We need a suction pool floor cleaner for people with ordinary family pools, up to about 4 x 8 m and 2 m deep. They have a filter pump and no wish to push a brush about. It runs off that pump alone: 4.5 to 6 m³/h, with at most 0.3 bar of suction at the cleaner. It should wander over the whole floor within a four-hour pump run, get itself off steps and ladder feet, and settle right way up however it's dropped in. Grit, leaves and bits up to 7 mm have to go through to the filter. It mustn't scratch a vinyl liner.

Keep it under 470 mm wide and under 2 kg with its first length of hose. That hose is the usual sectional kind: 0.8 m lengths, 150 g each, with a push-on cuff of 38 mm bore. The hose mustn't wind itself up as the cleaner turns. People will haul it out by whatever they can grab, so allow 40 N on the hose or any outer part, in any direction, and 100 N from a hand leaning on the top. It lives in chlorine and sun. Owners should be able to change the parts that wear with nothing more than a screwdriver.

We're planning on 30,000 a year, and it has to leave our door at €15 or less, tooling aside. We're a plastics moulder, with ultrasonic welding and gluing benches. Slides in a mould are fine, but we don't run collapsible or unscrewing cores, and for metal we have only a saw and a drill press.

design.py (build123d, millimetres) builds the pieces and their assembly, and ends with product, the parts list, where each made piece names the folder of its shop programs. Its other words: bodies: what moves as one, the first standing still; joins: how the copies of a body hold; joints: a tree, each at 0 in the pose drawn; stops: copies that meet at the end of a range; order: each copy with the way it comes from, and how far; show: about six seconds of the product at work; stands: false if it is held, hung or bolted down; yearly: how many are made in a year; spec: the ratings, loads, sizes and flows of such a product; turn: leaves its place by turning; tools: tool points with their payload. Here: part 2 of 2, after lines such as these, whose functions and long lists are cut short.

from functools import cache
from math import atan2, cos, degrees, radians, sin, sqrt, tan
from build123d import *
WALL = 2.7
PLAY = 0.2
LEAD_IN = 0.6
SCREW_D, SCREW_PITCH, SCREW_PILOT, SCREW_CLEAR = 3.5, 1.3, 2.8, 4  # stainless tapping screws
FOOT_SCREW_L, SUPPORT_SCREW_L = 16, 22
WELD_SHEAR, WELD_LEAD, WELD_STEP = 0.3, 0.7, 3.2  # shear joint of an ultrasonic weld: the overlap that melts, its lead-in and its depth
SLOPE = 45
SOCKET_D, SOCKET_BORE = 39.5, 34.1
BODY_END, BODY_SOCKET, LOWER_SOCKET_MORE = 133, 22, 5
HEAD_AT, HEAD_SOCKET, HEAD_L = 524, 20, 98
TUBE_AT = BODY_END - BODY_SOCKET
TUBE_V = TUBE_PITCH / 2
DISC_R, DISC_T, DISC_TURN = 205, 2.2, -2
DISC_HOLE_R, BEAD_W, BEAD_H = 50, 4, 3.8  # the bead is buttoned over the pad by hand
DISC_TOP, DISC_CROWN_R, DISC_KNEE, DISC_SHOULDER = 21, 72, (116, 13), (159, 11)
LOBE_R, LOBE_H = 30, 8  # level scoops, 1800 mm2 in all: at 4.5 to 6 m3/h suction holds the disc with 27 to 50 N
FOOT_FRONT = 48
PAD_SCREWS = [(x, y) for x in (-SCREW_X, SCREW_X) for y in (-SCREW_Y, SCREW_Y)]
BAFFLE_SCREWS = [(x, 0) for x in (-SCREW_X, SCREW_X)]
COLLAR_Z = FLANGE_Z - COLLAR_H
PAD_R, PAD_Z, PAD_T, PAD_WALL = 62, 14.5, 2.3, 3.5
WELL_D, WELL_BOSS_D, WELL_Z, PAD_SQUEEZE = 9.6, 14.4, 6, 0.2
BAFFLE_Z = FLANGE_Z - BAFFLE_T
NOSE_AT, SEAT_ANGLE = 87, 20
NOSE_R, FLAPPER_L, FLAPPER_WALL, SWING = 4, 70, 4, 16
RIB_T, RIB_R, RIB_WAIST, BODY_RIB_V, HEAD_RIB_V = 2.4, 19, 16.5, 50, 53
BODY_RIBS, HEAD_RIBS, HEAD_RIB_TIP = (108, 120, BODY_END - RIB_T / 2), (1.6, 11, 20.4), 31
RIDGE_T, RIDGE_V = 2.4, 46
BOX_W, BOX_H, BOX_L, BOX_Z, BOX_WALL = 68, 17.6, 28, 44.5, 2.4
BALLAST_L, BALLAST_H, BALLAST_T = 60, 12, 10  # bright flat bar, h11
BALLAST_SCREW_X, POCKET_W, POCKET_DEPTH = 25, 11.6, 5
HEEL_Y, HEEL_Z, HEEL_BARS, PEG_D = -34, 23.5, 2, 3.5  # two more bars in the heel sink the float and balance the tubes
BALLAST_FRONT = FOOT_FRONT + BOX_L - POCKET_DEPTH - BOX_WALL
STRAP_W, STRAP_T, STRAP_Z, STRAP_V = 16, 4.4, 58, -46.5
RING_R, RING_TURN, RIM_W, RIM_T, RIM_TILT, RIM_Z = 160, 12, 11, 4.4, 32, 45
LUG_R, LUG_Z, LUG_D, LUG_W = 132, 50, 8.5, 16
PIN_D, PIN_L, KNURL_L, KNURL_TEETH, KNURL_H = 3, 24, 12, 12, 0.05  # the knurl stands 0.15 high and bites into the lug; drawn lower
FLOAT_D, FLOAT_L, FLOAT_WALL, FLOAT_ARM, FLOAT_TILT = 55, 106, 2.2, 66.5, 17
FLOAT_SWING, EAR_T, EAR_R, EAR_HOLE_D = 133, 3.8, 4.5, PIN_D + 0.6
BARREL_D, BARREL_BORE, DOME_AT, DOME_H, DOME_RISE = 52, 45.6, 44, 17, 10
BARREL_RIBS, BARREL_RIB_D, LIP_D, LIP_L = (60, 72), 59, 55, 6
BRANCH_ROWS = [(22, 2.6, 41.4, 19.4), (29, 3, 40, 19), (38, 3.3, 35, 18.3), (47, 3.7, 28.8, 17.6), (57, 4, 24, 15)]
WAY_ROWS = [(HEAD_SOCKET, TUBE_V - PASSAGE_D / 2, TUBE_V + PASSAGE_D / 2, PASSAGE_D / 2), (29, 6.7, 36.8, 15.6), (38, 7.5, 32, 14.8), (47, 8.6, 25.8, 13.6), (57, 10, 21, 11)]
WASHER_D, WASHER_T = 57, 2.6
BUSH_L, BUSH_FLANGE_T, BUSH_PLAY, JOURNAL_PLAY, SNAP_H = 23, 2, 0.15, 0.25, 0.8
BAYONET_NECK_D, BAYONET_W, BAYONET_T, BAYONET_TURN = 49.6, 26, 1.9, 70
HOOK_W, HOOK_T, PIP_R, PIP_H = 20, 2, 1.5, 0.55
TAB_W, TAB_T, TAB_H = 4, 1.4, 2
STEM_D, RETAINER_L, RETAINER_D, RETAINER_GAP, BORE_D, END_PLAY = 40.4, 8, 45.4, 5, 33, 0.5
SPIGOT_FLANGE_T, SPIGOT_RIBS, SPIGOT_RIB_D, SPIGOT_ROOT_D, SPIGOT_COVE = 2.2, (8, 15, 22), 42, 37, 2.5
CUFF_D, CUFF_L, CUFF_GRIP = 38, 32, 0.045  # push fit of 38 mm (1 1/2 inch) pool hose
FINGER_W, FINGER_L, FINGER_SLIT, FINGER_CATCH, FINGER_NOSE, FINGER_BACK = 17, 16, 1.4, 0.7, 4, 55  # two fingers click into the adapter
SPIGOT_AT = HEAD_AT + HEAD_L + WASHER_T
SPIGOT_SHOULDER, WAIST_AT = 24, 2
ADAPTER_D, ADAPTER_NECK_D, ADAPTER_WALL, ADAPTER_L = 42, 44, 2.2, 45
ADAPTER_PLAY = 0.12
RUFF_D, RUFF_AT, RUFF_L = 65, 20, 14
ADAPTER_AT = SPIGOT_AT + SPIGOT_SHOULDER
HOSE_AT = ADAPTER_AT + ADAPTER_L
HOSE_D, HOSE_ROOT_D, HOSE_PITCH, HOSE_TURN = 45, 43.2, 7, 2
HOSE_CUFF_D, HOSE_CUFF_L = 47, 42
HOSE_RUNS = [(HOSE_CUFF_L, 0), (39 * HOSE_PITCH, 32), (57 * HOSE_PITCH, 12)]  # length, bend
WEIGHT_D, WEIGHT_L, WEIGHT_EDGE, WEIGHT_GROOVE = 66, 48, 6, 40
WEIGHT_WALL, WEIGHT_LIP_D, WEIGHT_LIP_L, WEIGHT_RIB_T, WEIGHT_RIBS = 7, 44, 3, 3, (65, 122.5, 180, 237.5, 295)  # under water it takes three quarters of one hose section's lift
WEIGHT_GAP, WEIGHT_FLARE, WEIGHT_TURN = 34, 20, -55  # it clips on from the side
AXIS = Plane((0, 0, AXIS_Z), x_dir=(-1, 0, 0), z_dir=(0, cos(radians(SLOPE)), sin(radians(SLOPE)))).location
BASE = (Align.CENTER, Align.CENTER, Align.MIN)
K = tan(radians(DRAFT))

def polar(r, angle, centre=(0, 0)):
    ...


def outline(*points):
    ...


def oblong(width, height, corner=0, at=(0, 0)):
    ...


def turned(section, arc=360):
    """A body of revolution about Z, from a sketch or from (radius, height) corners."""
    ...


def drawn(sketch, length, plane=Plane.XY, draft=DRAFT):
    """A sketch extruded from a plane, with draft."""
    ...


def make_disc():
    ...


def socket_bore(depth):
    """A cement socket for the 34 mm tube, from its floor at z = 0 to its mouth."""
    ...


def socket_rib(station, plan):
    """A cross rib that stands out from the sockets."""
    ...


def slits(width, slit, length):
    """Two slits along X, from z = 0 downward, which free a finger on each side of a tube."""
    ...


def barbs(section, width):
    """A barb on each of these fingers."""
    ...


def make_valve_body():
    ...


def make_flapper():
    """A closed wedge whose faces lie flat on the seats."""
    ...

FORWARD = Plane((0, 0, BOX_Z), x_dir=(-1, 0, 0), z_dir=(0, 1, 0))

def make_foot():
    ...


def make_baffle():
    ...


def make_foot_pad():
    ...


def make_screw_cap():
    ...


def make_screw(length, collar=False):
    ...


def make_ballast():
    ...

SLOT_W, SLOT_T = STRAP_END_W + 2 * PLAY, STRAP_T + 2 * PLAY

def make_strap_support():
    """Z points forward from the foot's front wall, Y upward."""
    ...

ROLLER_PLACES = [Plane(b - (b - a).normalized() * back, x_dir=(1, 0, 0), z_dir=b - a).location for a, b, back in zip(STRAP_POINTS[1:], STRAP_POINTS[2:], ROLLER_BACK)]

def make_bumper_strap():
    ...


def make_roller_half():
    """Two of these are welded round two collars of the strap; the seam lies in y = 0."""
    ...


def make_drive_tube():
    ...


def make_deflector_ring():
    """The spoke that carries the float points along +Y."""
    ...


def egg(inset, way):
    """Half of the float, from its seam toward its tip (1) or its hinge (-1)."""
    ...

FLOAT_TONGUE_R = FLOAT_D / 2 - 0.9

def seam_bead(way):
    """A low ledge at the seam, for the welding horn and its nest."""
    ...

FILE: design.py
def shear_recess(r, depth=WELD_STEP):
    """The wall that a tongue of radius r shears into, as (radius, depth) from its mouth: a lead-in, a 45 degree step, and the overlap that melts."""
    return [(r + 0.1, 0), (r + 0.05, WELD_LEAD), (r - WELD_SHEAR, WELD_LEAD + WELD_SHEAR + 0.05), (r - WELD_SHEAR - 0.03, depth)]


def make_float_tip():
    with BuildPart() as part:
        add(egg(0, 1))
        add(seam_bead(1))
        add(egg(FLOAT_WALL, 1), mode=Mode.SUBTRACT)
        add(turned([(0, 0), *shear_recess(FLOAT_TONGUE_R, WELD_STEP + 0.4), (0, WELD_STEP + 0.4)]), mode=Mode.SUBTRACT)  # deeper than the tongue, to take the flash
    return part.part


def make_float_root():
    inner = FLOAT_D / 2 - FLOAT_WALL
    root = -FLOAT_L / 2 + 12
    with BuildSketch() as ear:
        with BuildLine():
            ThreePointArc((EAR_R, -FLOAT_ARM), (0, -FLOAT_ARM - EAR_R), (-EAR_R, -FLOAT_ARM))
            Polyline((-EAR_R, -FLOAT_ARM), (-EAR_R - 2, root), (EAR_R + 2, root), (EAR_R, -FLOAT_ARM))
        make_face()
    with BuildPart() as part:
        for way in (1, -1):
            add(drawn(oblong(EAR_T + 0.5, 30, at=(way * (LUG_W + EAR_T + 0.2) / 2, 0)), FLOAT_ARM + EAR_R + root + 1, Plane((0, 0, root), x_dir=(1, 0, 0), z_dir=(0, 0, -1))))
        extrude(Plane.YZ * ear.sketch, LUG_W, both=True, mode=Mode.INTERSECT)
        add(egg(0, -1))
        add(seam_bead(-1))
        add(egg(FLOAT_WALL, -1), mode=Mode.SUBTRACT)
        # tongue of the ultrasonic weld
        add(turned([(inner, 0), (FLOAT_TONGUE_R + 0.03, 0), (FLOAT_TONGUE_R, WELD_STEP), (inner + 0.05, WELD_STEP)]))
        with Locations((0, 0, -FLOAT_ARM)):
            Cylinder(EAR_HOLE_D / 2, 2 * PIN_L, rotation=(0, 90, 0), mode=Mode.SUBTRACT)
    return part.part


def make_float_pin():
    with BuildPart() as part:
        Cylinder(PIN_D / 2, PIN_L)
        chamfer(part.edges().filter_by(GeomType.CIRCLE), LEAD_IN / 2)
        with PolarLocations(PIN_D / 2 - KNURL_H, KNURL_TEETH):
            Box(4 * KNURL_H - 0.02, 0.3, KNURL_L)
    return part.part


def branch(side, rows, grow=0, ruled=False):
    """One leg of the Y, or its water way, from its socket into the barrel."""
    circle = Wire.make_circle(1, Plane((0, 0, 0), x_dir=(0, -side, 0), z_dir=(0, 0, 1)))
    with BuildPart() as part:
        for station, near, reach, half in rows:
            with BuildSketch(Plane((0, side * (reach + near) / 2, station))):
                add(Face(circle.transform_geometry(Matrix([[half + grow, 0, 0, 0], [0, (reach - near) / 2 + grow, 0, 0], [0, 0, 1, 0]]))))
        loft(ruled=ruled)
    return part.part


def barrel(r, dome, top):
    """The swivel barrel with its round bottom; top: the corners from its wall to the axis."""
    with BuildSketch() as sketch:
        with BuildLine():
            FilletPolyline((0, DOME_AT - dome), (r, DOME_AT - dome + r * tan(radians(DOME_RISE))), (r, DOME_AT), radius=dome - 3)
            Polyline((r, DOME_AT), *top, (0, HEAD_L), (0, DOME_AT - dome))
        make_face()
    return turned(sketch.sketch)


def bore_radius(depth):
    """The barrel's bore at a depth below its mouth."""
    return BARREL_BORE / 2 + (HEAD_L - DOME_AT - depth) * K


HEAD_TOP = HEAD_L - BUSH_FLANGE_T


def barrel_room():
    mouth = bore_radius(BUSH_FLANGE_T)
    return barrel(BARREL_BORE / 2, DOME_H - 3, [(mouth - 0.01, HEAD_TOP - 1), (mouth + 0.3, HEAD_TOP), (mouth + 0.3, HEAD_L)])


def bayonet_lug():
    """One of two lugs on the head's neck; the bush's hook turns in under it, over a pip and against a stop."""
    neck, out, shoulder = BAYONET_NECK_D / 2, BARREL_D / 2, HEAD_L - LIP_L - PLAY
    under, hook = HEAD_TOP - BAYONET_T, HOOK_W / 2 + PLAY
    with BuildPart() as part:
        add(turned([(neck - 0.5, shoulder), (out, shoulder), (out, HEAD_TOP - 0.4), (out - 0.4, HEAD_TOP), (neck - 0.5, HEAD_TOP)], 120))
        Box(3 * out, BAYONET_W, 3 * HEAD_L, mode=Mode.INTERSECT)
        with Locations((0, -hook, under)):
            Box(3 * out, BAYONET_W, LIP_L, align=(Align.CENTER, Align.MIN, Align.MAX), mode=Mode.SUBTRACT)
        at, y = neck + PIP_H - PIP_R, hook + PIP_R / 2
        with BuildPart(mode=Mode.PRIVATE) as pip:
            with Locations((sqrt(at ** 2 - y ** 2), y, shoulder)):
                Cylinder(PIP_R, under - shoulder, align=BASE)
            Cylinder(neck - 0.5, 3 * HEAD_L, mode=Mode.SUBTRACT)
        add(pip.part)
    return part.part


def head_slot():
    long = HEAD_RIBS[-1] + RIB_T
    return drawn(oblong(SLOT_W + 2 * long * K, SLOT_T + 2 * long * K, at=(0, STRAP_V)), long)


def make_junction_head():
    r, rib = BARREL_D / 2, BARREL_RIB_D / 2
    ribs = [point for z in BARREL_RIBS for point in ((r, z - 1.1), (rib, z - 0.6), (rib, z + 0.6), (r, z + 1.1))]
    neck, shoulder, tip = BAYONET_NECK_D / 2, HEAD_L - LIP_L - PLAY, HEAD_RIB_TIP / 2
    side = [(tip, HEAD_RIB_V), (RIB_R, TUBE_V + 4), (RIB_R, TUBE_V), (RIB_WAIST, TUBE_V - 4)]
    side += [(x, -v) for x, v in side[::-1]]
    with BuildSketch() as plan:
        add(outline(*side, *[(-x, v) for x, v in side[::-1]]))
        fillet([v for v in plan.vertices() if abs(v.Y) > HEAD_RIB_V - 1], 3)
    with BuildPart() as part:
        add(barrel(r, DOME_H, [*ribs, (r, shoulder), (neck, shoulder), (neck, HEAD_TOP), (neck - 2, HEAD_TOP)]))
        add([bayonet_lug(), Rot(0, 0, 180) * bayonet_lug()])
        for side in (1, -1):
            add(branch(side, BRANCH_ROWS))
            with Locations(Location((0, side * TUBE_V, 0), (0, 0, -90 * side))):
                Cone(SOCKET_D / 2, BRANCH_ROWS[0][3] + 0.1, BRANCH_ROWS[0][0], align=BASE)
        # cross ribs, with daylight between them and the sockets; a ridge above, a web in the fork
        add([socket_rib(station, plan.sketch) for station in HEAD_RIBS])
        extrude(Plane.YZ * outline((TUBE_V, 1), (RIDGE_V, 1), (RIDGE_V, HEAD_RIBS[-1]), (TUBE_V, HEAD_RIBS[-1]), (4, DOME_AT - DOME_H + 1), (-4, DOME_AT - DOME_H + 1), (-TUBE_V, HEAD_RIBS[-1]),
                                   (TUBE_V - 1, HEAD_RIBS[-1])), RIDGE_T / 2, both=True)
        # water ways and the slot for the strap
        add(barrel_room(), mode=Mode.SUBTRACT)
        for side in (1, -1):
            add(branch(side, WAY_ROWS, ruled=True), mode=Mode.SUBTRACT)
            add(Pos(0, side * TUBE_V, HEAD_SOCKET) * Rot(180, 0, 0) * socket_bore(HEAD_SOCKET), mode=Mode.SUBTRACT)
        add(head_slot(), mode=Mode.SUBTRACT)
    return part.part


def stem_radius(depth):
    """The spigot's stem at a depth below its flange."""
    return STEM_D / 2 - depth * K


JOURNAL_L = WASHER_T + BUSH_L
RETAINER_AT = JOURNAL_L + END_PLAY


def hook_windows():
    """The openings in the bush's flange through which its hooks are moulded; the thrust washer covers them."""
    low, inner, outer = HOOK_T - LIP_L, BAYONET_NECK_D / 2 + PLAY, BARREL_D / 2 + PLAY - 0.05
    with BuildPart() as part:
        add(turned([(inner, low), (outer, low), (outer + 0.05, 0), (inner - 0.1, 0)]))
        add(drawn(oblong(2 * LIP_D, HOOK_W), -low, Plane.XY.offset(low), -1), mode=Mode.INTERSECT)
    return part.part


def make_swivel_bush():
    """Its flange is the lip at the head's mouth: a turn by hand frees it with the whole swivel. z = 0 is the thrust face; the spigot's stem runs in it."""
    def outer(depth):
        return bore_radius(depth) - BUSH_PLAY
    lip, skirt, bore = LIP_D / 2, BARREL_D / 2 + PLAY, stem_radius(WASHER_T) + JOURNAL_PLAY
    with BuildPart() as part:
        add(turned([(outer(BUSH_FLANGE_T), -BUSH_FLANGE_T), (skirt - 0.1, -BUSH_FLANGE_T), (skirt, -LIP_L), (lip - 0.1, -LIP_L), (lip, 0), (bore + LEAD_IN, 0), (bore, -LEAD_IN),
                    (stem_radius(JOURNAL_L) + JOURNAL_PLAY, -BUSH_L), (outer(BUSH_L) - LEAD_IN, -BUSH_L), (outer(BUSH_L), LEAD_IN - BUSH_L)]))
        # bayonet hooks
        hook = BAYONET_NECK_D / 2 + PLAY
        add(barbs([(hook + 0.3, -LIP_L), (skirt + 0.5, -LIP_L), (skirt + 0.5, HOOK_T - LIP_L), (hook, HOOK_T - LIP_L), (hook, 0.3 - LIP_L)], HOOK_W))
        add(hook_windows(), mode=Mode.SUBTRACT)
    return part.part


def make_thrust_washer():
    with BuildPart() as part:
        with BuildSketch():
            Circle(WASHER_D / 2)
            Circle(STEM_D / 2 + PLAY, mode=Mode.SUBTRACT)
        extrude(amount=WASHER_T)
        chamfer(part.edges().filter_by(GeomType.CIRCLE).group_by(Axis.Z)[-1], LEAD_IN / 2)
        # keyed to the spigot, it runs on the bush alone; suction shuts these faces against grit
        with PolarLocations(STEM_D / 2, 2, start_angle=90):
            Box(2 * (TAB_T + PLAY), TAB_W + 2 * PLAY, WASHER_T, align=BASE, mode=Mode.SUBTRACT)
    return part.part


def retainer_bead(play):
    """The retainer's inner bead, from above; without play, the groove in the stem."""
    mid = RETAINER_AT + RETAINER_L / 2
    r = stem_radius(mid)
    return [(r + play, 2 - mid), (r + play - SNAP_H, 0.6 - mid), (r + play - SNAP_H, -0.8 - mid), (r + play, -0.8 - mid)]


def cuff_radius(z):
    """The plain taper of a 38 mm pool hose cuff, at a height above its shoulder."""
    return CUFF_D / 2 - z * K


LID_AT, LID_R = RUFF_AT + RUFF_L - ADAPTER_WALL, RUFF_D / 2 - 0.9
FINGER_AT = SPIGOT_SHOULDER + LID_AT
FINGER_CREST = (cuff_radius(LID_AT) + ADAPTER_PLAY + FINGER_CATCH, FINGER_AT + FINGER_CATCH)


def make_swivel_spigot():
    """z = 0 is the thrust face under the flange."""
    root, rib, low, top = SPIGOT_ROOT_D / 2, SPIGOT_RIB_D / 2, RETAINER_AT + RETAINER_L + 1, FINGER_AT + FINGER_NOSE
    ribs = [point for z in SPIGOT_RIBS for point in ((root, z - 1.8), (rib, z - 0.5), (rib, z + 0.5), (root, z + 1.8))]
    ribs[-2:] = [(rib, SPIGOT_SHOULDER), (cuff_radius(0), SPIGOT_SHOULDER)]
    tip, (crest, crest_at) = cuff_radius(top - SPIGOT_SHOULDER), FINGER_CREST
    with BuildSketch() as section:
        add(outline((stem_radius(0), 0), (WASHER_D / 2, 0), (WASHER_D / 2, SPIGOT_FLANGE_T - 0.4), (root, SPIGOT_FLANGE_T + 0.2), *ribs, (tip, top - 1), (tip - LEAD_IN, top),
                    (BORE_D / 2, top), (BORE_D / 2 - top * K, WAIST_AT), (stem_radius(0) - WALL - 0.3, -2), (stem_radius(0) - WALL - 0.3 + low * K, -low),
                    (stem_radius(low) - SNAP_H - 0.1, -low), (stem_radius(low), 2 - low), *retainer_bead(0)[::-1]))
        fillet(section.vertices().sort_by_distance((root, SPIGOT_FLANGE_T, 0))[0], SPIGOT_COVE)
    with BuildPart() as part:
        add(turned(section.sketch))
        # keys for the thrust washer
        with PolarLocations(STEM_D / 2, 2, start_angle=90):
            Box(2 * TAB_T, TAB_W, TAB_H, align=(Align.CENTER, Align.CENTER, Align.MAX))
        # the fingers' barbs hold the adapter when the cleaner is lifted by its wet hose, and let go at a firm pull; suction draws it onto the shoulder
        sunk = FINGER_CATCH + ADAPTER_PLAY + 0.5
        add(barbs([(crest - sunk, crest_at - sunk / tan(radians(FINGER_BACK))), (crest, crest_at), (crest - 0.02, crest_at + 0.4), (tip - LEAD_IN + 0.1, top - 0.1), (tip - 1, top - 0.1)], FINGER_W + FINGER_SLIT))
        with Locations((0, 0, top)):
            add(slits(FINGER_W, FINGER_SLIT, FINGER_L + FINGER_NOSE), mode=Mode.SUBTRACT)
    return part.part

def make_swivel_retainer():
    """A split ring: fingers spread it off the stem, but in the head's bore it has no room to."""
    top, low = -RETAINER_AT, -RETAINER_AT - RETAINER_L
    with BuildPart() as part:
        add(turned([(RETAINER_D / 2, top), (stem_radius(-top) + 0.4, top), (stem_radius(-top) + 0.05, top - LEAD_IN), *retainer_bead(0.03),
                    (stem_radius(-top) + 0.02, low), (RETAINER_D / 2 - 0.2, low)]))
        add(drawn(oblong(RETAINER_D / 2, RETAINER_GAP, at=(-RETAINER_D / 2, 0)), RETAINER_L, Plane.XY.offset(low)), mode=Mode.SUBTRACT)
    return part.part


SLEEVE_R = ADAPTER_D / 2 - 0.2


def make_adapter_socket():
    """The lower half of the adapter; z = 0 is its mouth. The spigot's fingers click over the end of its sleeve."""
    r, ruff, top = ADAPTER_D / 2, RUFF_D / 2, RUFF_AT + RUFF_L
    recess = [(radius, top - depth) for radius, depth in shear_recess(LID_R)]
    with BuildPart() as part:
        add(turned([(cuff_radius(0) + ADAPTER_PLAY + 0.6, 0), (r - 0.25, 0), (r, RUFF_AT), (ruff - 1, RUFF_AT), (ruff - 0.2, RUFF_AT + 0.8), (ruff, top), *recess, (ruff - ADAPTER_WALL, top - WELD_STEP),
                    (ruff - ADAPTER_WALL - 0.2, RUFF_AT + ADAPTER_WALL), (r, RUFF_AT + ADAPTER_WALL), (SLEEVE_R, LID_AT), *[(cuff_radius(z) + ADAPTER_PLAY, z) for z in (LID_AT, 1.5)]]))
    return part.part


def make_adapter_spigot():
    """The upper half; two shear welds, to the collar and round the sleeve, shut the collar's air in."""
    top, neck, end, bore = RUFF_AT + RUFF_L, ADAPTER_NECK_D / 2, ADAPTER_L + CUFF_L, BORE_D / 2
    room, tip = FINGER_CREST[0] + 2 * PLAY, cuff_radius(CUFF_L - 1)
    collar = [(radius, LID_AT - WELD_STEP + depth) for radius, depth in shear_recess(SLEEVE_R)][::-1]
    with BuildPart() as part:
        add(turned([(room, LID_AT), *collar, (neck + 0.5, LID_AT - WELD_STEP), (neck + 0.6, LID_AT), (LID_R - 1.7, LID_AT), (LID_R - 1.6, top - WELD_STEP), (LID_R, top - WELD_STEP), (LID_R + 0.03, top),
                    (neck + 0.2, top), (neck, ADAPTER_L), (cuff_radius(0), ADAPTER_L), (tip, end - 1), (tip - LEAD_IN, end),
                    (bore - 0.1, end), (bore + CUFF_L * K - 0.1, ADAPTER_L - 1), (room - 0.2, ADAPTER_L - 3)]))
    return part.part


def hose_place(length):
    """The hose's cross plane at a length from its cuff's mouth."""
    place = Location()
    for run, bend in HOSE_RUNS:
        step = min(run, length)
        if bend:
            r, angle = run / radians(bend), radians(bend) * step / run
            place = place * Pos(0, r * (1 - cos(angle)), r * sin(angle)) * Rot(-degrees(angle), 0, 0)
        else:
            place = place * Pos(0, 0, step)
        length -= step
    return place


HOSE_L = sum(run for run, _ in HOSE_RUNS)


def make_hose():
    """The first corrugated section, with its cuff."""
    def rings(rows):
        return [Face(Wire.make_circle(r, Plane(hose_place(at)))) for at, r in rows]
    root, depth = HOSE_ROOT_D / 2, (HOSE_D - HOSE_ROOT_D) / 2
    cuff = [(0, HOSE_CUFF_D / 2 - 0.4), (10, HOSE_CUFF_D / 2), (HOSE_CUFF_L - 4, HOSE_D / 2 + 0.2), (HOSE_CUFF_L, root)]
    waves = [(HOSE_CUFF_L + HOSE_PITCH * k / 6, root + depth * sin(radians(30 * k)) ** 2) for k in range(1, 6 * (HOSE_L - HOSE_CUFF_L) // HOSE_PITCH + 1)]
    bore = [(z, cuff_radius(z) - CUFF_GRIP) for z in (0, CUFF_L - 1)] + [(at, root - 1.2) for at in range(HOSE_CUFF_L, HOSE_L + 1, 3 * HOSE_PITCH)]  # smooth
    with BuildPart() as part:
        loft(rings(cuff + waves), ruled=True, clean=False)
        loft(rings(bore), ruled=True, clean=False, mode=Mode.SUBTRACT)
    return part.part


WEIGHT_SEAT_R = HOSE_D / 2 + 0.05


def weight_gap():
    """The flared opening by which the weight is pushed onto the hose."""
    gap = WEIGHT_GAP / 2
    jaw = sqrt(WEIGHT_SEAT_R ** 2 - gap ** 2) + 1
    mouth = gap + (WEIGHT_D - jaw) * tan(radians(WEIGHT_FLARE))
    plan = outline((0, gap), (0, -gap), (jaw, -gap), (WEIGHT_D, -mouth), (WEIGHT_D, mouth), (jaw, gap))
    return drawn(plan, WEIGHT_L + 2, Plane((0, 0, WEIGHT_L / 2 + 1), x_dir=(1, 0, 0), z_dir=(0, 0, -1)))


def make_hose_weight():
    """A springy C, open toward +X; ribs ride on the hose's crests, and the lip at its lower end drops into a groove."""
    r, end, inner, lip = WEIGHT_D / 2, WEIGHT_L / 2, WEIGHT_D / 2 - WEIGHT_WALL, WEIGHT_LIP_D / 2
    floor, lean = WEIGHT_LIP_L - end, WEIGHT_L * K
    with BuildSketch() as section:
        add(outline((lip + LEAD_IN, -end), (r - lean, -end), (r, end), (inner, end), (inner - lean, floor), (lip + LEAD_IN, floor), (lip, floor - LEAD_IN), (lip, LEAD_IN - end)))
        fillet([v for v in section.vertices() if v.X > r - 1], WEIGHT_EDGE)
    with BuildPart() as part:
        add(turned(section.sketch))
        rib = drawn(oblong(WEIGHT_WALL - 1, WEIGHT_RIB_T + lean, 1, (WEIGHT_SEAT_R + (WEIGHT_WALL - 1) / 2, 0)), WEIGHT_L - WEIGHT_LIP_L - 2, Plane.XY.offset(floor - 1))
        add([Rot(0, 0, angle) * rib for angle in WEIGHT_RIBS])
        add(weight_gap(), mode=Mode.SUBTRACT)
    return part.part


BALLAST_PLACES = [FORWARD.location * Pos(0, 0, BALLAST_FRONT - BALLAST_T), *[Pos(0, HEEL_Y, HEEL_Z + k * BALLAST_T) for k in range(HEEL_BARS)]]
RING = AXIS * Pos(0, TUBE_V, BODY_END) * Rot(0, 0, RING_TURN)
HINGE = RING * Pos(0, LUG_R, LUG_Z)
FLOAT = HINGE * Rot(90 - FLOAT_TILT, 0, 0) * Pos(0, 0, FLOAT_ARM)
MOUTH = AXIS * Pos(0, 0, HEAD_AT + HEAD_L)
SWIVEL = AXIS * Pos(0, 0, SPIGOT_AT)
ADAPTER = AXIS * Pos(0, 0, ADAPTER_AT)
HOSE = AXIS * Pos(0, 0, HOSE_AT) * Rot(0, 0, HOSE_TURN)
WEIGHT = HOSE * hose_place(HOSE_CUFF_L + WEIGHT_GROOVE * HOSE_PITCH + (WEIGHT_L - WEIGHT_LIP_L) / 2) * Rot(0, 0, WEIGHT_TURN)

if __name__ == "__main__":
    tube, cap, roller, ballast = make_drive_tube(), make_screw_cap(), make_roller_half(), make_ballast()
    foot_screw, support_screw = make_screw(FOOT_SCREW_L, collar=True), make_screw(SUPPORT_SCREW_L)
    assembly = Compound(children=[
        Rot(0, 0, DISC_TURN) * make_disc(),  # Disc-1
        Pos() * make_foot(),  # Foot-1
        Pos() * make_foot_pad(),  # Foot pad-1
        Pos() * make_baffle(),  # Baffle-1
        *[Pos(x, y, z) * Rot(180, 0, 0) * foot_screw for spots, z in ((PAD_SCREWS, COLLAR_Z), (BAFFLE_SCREWS, BAFFLE_Z)) for x, y in spots],  # Foot screw
        *[Pos(x, y, WELL_Z) * cap for x, y in PAD_SCREWS],  # Screw cap
        AXIS * make_valve_body(),  # Valve body-1
        AXIS * Pos(0, 0, NOSE_AT) * Rot(-SWING / 2, 0, 0) * make_flapper(),  # Flapper-1
        FORWARD.location * Pos(0, 0, FOOT_FRONT) * make_strap_support(),  # Strap support-1
        *[place * ballast for place in BALLAST_PLACES],  # Ballast
        *[FORWARD.location * Pos(x, 0, BALLAST_FRONT + BOX_WALL) * support_screw for x in (-BALLAST_SCREW_X, BALLAST_SCREW_X)],  # Support screw
        *[AXIS * Pos(0, v, TUBE_AT) * tube for v in (TUBE_V, -TUBE_V)],  # Drive tube
        RING * make_deflector_ring(),  # Deflector ring-1
        FLOAT * make_float_root(),  # Float root-1
        FLOAT * make_float_tip(),  # Float tip-1
        HINGE * Rot(0, 90, 0) * make_float_pin(),  # Float pin-1
        Pos() * make_bumper_strap(),  # Bumper strap-1
        *[place * Rot(0, 0, turn) * roller for place in ROLLER_PLACES for turn in (0, 180)],  # Roller half
        AXIS * Pos(0, 0, HEAD_AT) * make_junction_head(),  # Junction head-1
        MOUTH * make_swivel_bush(),  # Swivel bush-1
        MOUTH * make_thrust_washer(),  # Thrust washer-1
        SWIVEL * make_swivel_spigot(),  # Swivel spigot-1
        SWIVEL * make_swivel_retainer(),  # Swivel retainer-1
        ADAPTER * make_adapter_socket(),  # Adapter socket-1
        ADAPTER * make_adapter_spigot(),  # Adapter spigot-1
        HOSE * make_hose(),  # Hose-1
        WEIGHT * make_hose_weight(),  # Hose weight-1
    ])


def made(folder, material, finish, **more):
    return {"folder": folder, "material": material, "finish": finish, **more}


def copies(name, first, last):
    return [f"{name}-{k}" for k in range(first, last + 1)]


def heading(place, direction=(0, 0, 1)):
    return list((place * Pos(direction)).position - place.position)


def hinge(name, on, moves, place, direction=(0, 0, 1), **more):
    return {"name": name, "type": "hinge", "on": on, "moves": moves, "at": list(place.position), "axis": heading(place, direction), **more}


BLACK, RED, BLUE, YELLOW, WHITE = "#141416 plastic", "#d8141e plastic", "#1c1c9c plastic", "#e6c220 plastic", "#f2f2f0 plastic"
UP_TUBES, DOWN_TUBES, BELOW, AHEAD = heading(AXIS), heading(AXIS, (0, 0, -1)), [0, 0, -1], [0, 1, 0]
ROLLERS = range(1, len(ROLLER_PLACES) + 1)

# There is nothing electric: the pool's pump draws the water through pad, baffle, one tube, head, swivel, adapter and hose.
product = {
    "name": "Suction pool floor cleaner",
    "yearly": 30000,  # an estimate
    "pieces": {
        "Disc": made("disc", "TPU", RED),
        "Foot": made("foot", "ABS", BLACK),
        "Foot pad": made("foot_pad", "TPU", BLACK),
        "Baffle": made("baffle", "ABS", BLACK),
        "Foot screw": {"bought": f"collar-head tapping screw DIN 968 {SCREW_D} x {FOOT_SCREW_L}, stainless", "material": "stainless steel 316", "finish": "stainless steel", "grams": 1.7,
                       "threads": [{"male": True, "d": SCREW_D, "pitch": -SCREW_PITCH, "from": [0, 0, 0], "to": [0, 0, -FOOT_SCREW_L]}]},
        "Screw cap": made("screw_cap", "HDPE", BLACK),
        "Valve body": made("valve_body", "ABS", BLACK),
        "Flapper": made("flapper", "TPU", WHITE),  # hard polyurethane, about 60 Shore D: it cushions the blow and beds grit, and is the part that wears
        "Strap support": made("strap_support", "ABS", BLACK),
        "Ballast": made("ballast", "stainless steel 316", "stainless steel"),
        "Support screw": {"bought": f"TAPPING {SCREW_D}x{SUPPORT_SCREW_L}", "material": "stainless steel 316", "finish": "stainless steel"},
        "Drive tube": made("drive_tube", "PVC", "#dedcea plastic"),
        "Deflector ring": made("deflector_ring", "PP", RED),
        "Float root": made("float_root", "PP", RED),
        "Float tip": made("float_tip", "PP", RED),
        "Float pin": {"bought": f"knurled hinge pin for plastics {PIN_D} x {PIN_L}, stainless", "material": "stainless steel 316", "finish": "stainless steel", "grams": 1.3},
        "Bumper strap": made("bumper_strap", "HDPE", BLACK),
        "Roller half": made("roller_half", "PP", BLACK),
        "Junction head": made("junction_head", "ABS", BLACK),
        "Swivel bush": made("swivel_bush", "PP", BLACK),
        "Thrust washer": made("thrust_washer", "acetal (POM)", WHITE),
        "Swivel spigot": made("swivel_spigot", "ABS", BLACK),
        "Swivel retainer": made("swivel_retainer", "ABS", BLACK),
        "Adapter socket": made("adapter_socket", "PP", BLUE),
        "Adapter spigot": made("adapter_spigot", "PP", BLUE),
        "Hose": {"bought": "sectional pool hose 38 mm, corrugated, with cuff", "material": "LDPE", "finish": WHITE, "grams": 150},  # a section is 0.8 m long and ends in a male cuff; drawn 0.71 m and without it
        "Hose weight": made("hose_weight", "TPU", YELLOW),
    },
    "bodies": {
        "frame": ["Foot-1"],
        "disc": ["Disc-1"],
        "flapper": ["Flapper-1"],
        "float": ["Float root-1", "Float tip-1"],
        "hose": ["Swivel spigot-1", "Thrust washer-1", "Swivel retainer-1", "Adapter socket-1", "Adapter spigot-1", "Hose-1", "Hose weight-1"],
        **{f"roller {k}": copies("Roller half", 2 * k - 1, 2 * k) for k in ROLLERS},
    },
    "joins": [
        # solvent cement, of the transition grade where ABS meets PVC
        ["Valve body-1", "Foot-1", "glue"],
        *[[tube, end, "glue"] for tube in copies("Drive tube", 1, 2) for end in ("Valve body-1", "Junction head-1")],
        # epoxy, so that the heel's ballast can't rattle
        ["Ballast-2", "Foot-1", "glue"],
        ["Ballast-3", "Ballast-2", "glue"],
        # ultrasonic welds; the overlap that melts is drawn as moulded
        ["Float tip-1", "Float root-1", "weld"],
        ["Adapter spigot-1", "Adapter socket-1", "weld"],
        *[[*copies("Roller half", 2 * k - 1, 2 * k), "weld"] for k in ROLLERS],
        # push fits and catches
        *[[cap, "Foot pad-1", "press"] for cap in copies("Screw cap", 1, 4)],
        ["Float pin-1", "Deflector ring-1", "press"],
        ["Hose-1", "Adapter spigot-1", "press"],  # the soft cuff is some tenths smaller when free, and is drawn stretched
        ["Deflector ring-1", "Valve body-1", "snap"],
        ["Swivel bush-1", "Junction head-1", "snap"],  # bayonet
        ["Adapter socket-1", "Swivel spigot-1", "snap"],
        ["Bumper strap-1", "Strap support-1", "snap"],
        ["Junction head-1", "Bumper strap-1", "snap"],
        ["Swivel retainer-1", "Swivel spigot-1", "snap"],
        ["Hose weight-1", "Hose-1", "snap"],
    ],
    # each beat of the flapper moves the cleaner about 7 mm over the floor; that travel is no joint
    "joints": [
        hinge("disc", "frame", "disc", Pos(0, 0, DISC_TOP - BEAD_H / 2)),
        hinge("flapper", "frame", "flapper", AXIS * Pos(0, 0, NOSE_AT), (1, 0, 0), range=[0, SWING], holds_by="load"),  # it has no pin: its nose rocks in a groove
        hinge("swivel", "frame", "hose", SWIVEL, holds_by="load"),  # it turns freely, and the floating hose sets its angle
        hinge("float", "frame", "float", HINGE, (-1, 0, 0), range=[0, FLOAT_SWING], holds_by="load"),  # buoyancy raises it
        *[hinge(f"roller {k}", "frame", f"roller {k}", place) for k, place in zip(ROLLERS, ROLLER_PLACES)],
    ],
    "stops": [
        {"joint": "flapper", "at": 0, "between": ["Flapper-1", "Valve body-1"]},
        {"joint": "flapper", "at": SWING, "between": ["Flapper-1", "Valve body-1"]},
        {"joint": "float", "at": 0, "between": ["Float tip-1", "Drive tube-1"]},
        {"joint": "float", "at": FLOAT_SWING, "between": ["Float root-1", "Deflector ring-1"]},
    ],
    "order": [
        {"put": ["Foot-1"]},
        *[{"put": [bar], "from": [0, 0, 1], "travel": 25} for bar in copies("Ballast", 2, 1 + HEEL_BARS)],
        {"put": ["Valve body-1"], "from": [0, 0, 1], "travel": 40},
        {"group": "support", "steps": [
            {"put": ["Strap support-1"]},
            {"put": ["Ballast-1"], "from": [0, -1, 0], "travel": 30}]},
        {"put": ["@support"], "from": AHEAD, "travel": 70},
        {"put": copies("Support screw", 1, 2), "from": AHEAD, "travel": 35},
        {"put": ["Disc-1"], "from": BELOW, "travel": 30},  # the owner changes it by hand, over the pad
        {"put": ["Foot pad-1"], "from": BELOW, "travel": 30},
        {"put": copies("Foot screw", 1, 4), "from": BELOW, "travel": 40},
        {"put": copies("Screw cap", 1, 4), "from": BELOW, "travel": 15},
        {"put": ["Flapper-1"], "from": [0, *polar(1, 242)], "travel": 135},  # through the pad's mouth, as for service
        {"put": ["Baffle-1"], "from": BELOW, "travel": 70},
        {"put": copies("Foot screw", 5, 6), "from": BELOW, "travel": 40},
        {"group": "float", "steps": [
            {"put": ["Float root-1"]},
            {"put": ["Float tip-1"], "from": heading(FLOAT), "travel": 10}]},
        {"group": "ring", "steps": [
            {"put": ["Deflector ring-1"]},
            {"put": ["@float"], "from": UP_TUBES, "travel": 30},
            {"put": ["Float pin-1"], "from": heading(HINGE, (1, 0, 0)), "travel": 30}]},
        {"put": ["@ring"], "from": UP_TUBES, "travel": 30},
        {"put": copies("Drive tube", 1, 2), "from": UP_TUBES, "travel": 140},
        {"group": "strap", "steps": [
            {"put": ["Bumper strap-1"]},
            *[{"put": [f"Roller half-{2 * k - 1 + n}"], "from": heading(place, (0, 1 - 2 * n, 0)), "travel": 15} for k, place in zip(ROLLERS, ROLLER_PLACES) for n in (0, 1)]]},
        {"put": ["@strap"], "path": [[0, 38, 0], [300, 0, 0]]},
        {"put": ["Junction head-1"], "from": UP_TUBES, "travel": 35},
        {"group": "swivel", "steps": [
            {"put": ["Swivel spigot-1"]},
            {"put": ["Thrust washer-1"], "from": DOWN_TUBES, "travel": 40},
            {"put": ["Swivel bush-1"], "from": DOWN_TUBES, "travel": 40},
            {"put": ["Swivel retainer-1"], "from": DOWN_TUBES, "travel": 15}]},
        {"put": ["@swivel"], "turn": {"at": list(MOUTH.position), "axis": UP_TUBES, "angle": BAYONET_TURN}, "from": UP_TUBES, "travel": 40},
        {"group": "adapter", "steps": [
            {"put": ["Adapter socket-1"]},
            {"put": ["Adapter spigot-1"], "from": UP_TUBES, "travel": 10}]},
        {"put": ["@adapter"], "from": UP_TUBES, "travel": 40},
        {"put": ["Hose-1"], "from": UP_TUBES, "travel": 40},
        {"put": ["Hose weight-1"], "from": heading(WEIGHT, (-1, 0, 0)), "travel": 60},
    ],
    "show": [
        {"move": {"float": 90 - FLOAT_TILT + SLOPE}, "seconds": 0.9},
        *[{"move": {"flapper": SWING * (beat % 2), "disc": 12 * beat, "swivel": round(50 * sin(radians(22.5 * beat))), **{f"roller {k}": 45 * beat for k in ROLLERS}}, "seconds": 0.27}
          for beat in range(1, 17)],
        {"move": {"float": 0}, "seconds": 0.8},
    ],
    "stands": False,
    "tools": [{"on": "Foot pad-1", "at": [0, 0, 0], "payload_kg": 0}],
    "spec": {
        "grams": 1700,
        # suction, given as a pressure: from a scoop in the rim, and from a channel of the pad for what the soft rim rides over
        "flows": [{"of": "water", "bar": 0.3, "in": inlet, "out": list((HOSE * hose_place(HOSE_L - 5)).position), "open": {"flapper": seat}, "bore": bore}
                  for inlet, bore in (([*polar(DISC_R - 5, DISC_TURN), LOBE_H / 2], 7.5), ([PAD_R - 3, 0, PAD_Z / 2], 14)) for seat in (0, SWING)],
        "loads": [
            {"in": "Drive tube-1", "bar": 1.6},  # water hammer, which swings both ways
            {"on": "Junction head-1", "newtons": 100, "way": BELOW},  # a hand on the head
            {"on": "Adapter spigot-1", "newtons": 40, "way": UP_TUBES},  # lifted out by the hose, full of water
            {"on": "Deflector ring-1", "newtons": 40, "way": [0, 0, 1], "at": list((RING * Pos(0, RING_R - 3, RIM_Z)).position)},  # lifted out by the ring
            {"on": "Bumper strap-1", "newtons": 40, "way": [0, 1, -1]},  # or by the strap
            {"joint": "float", "newtons": 20},  # a knock against its stops
        ],
    },
}
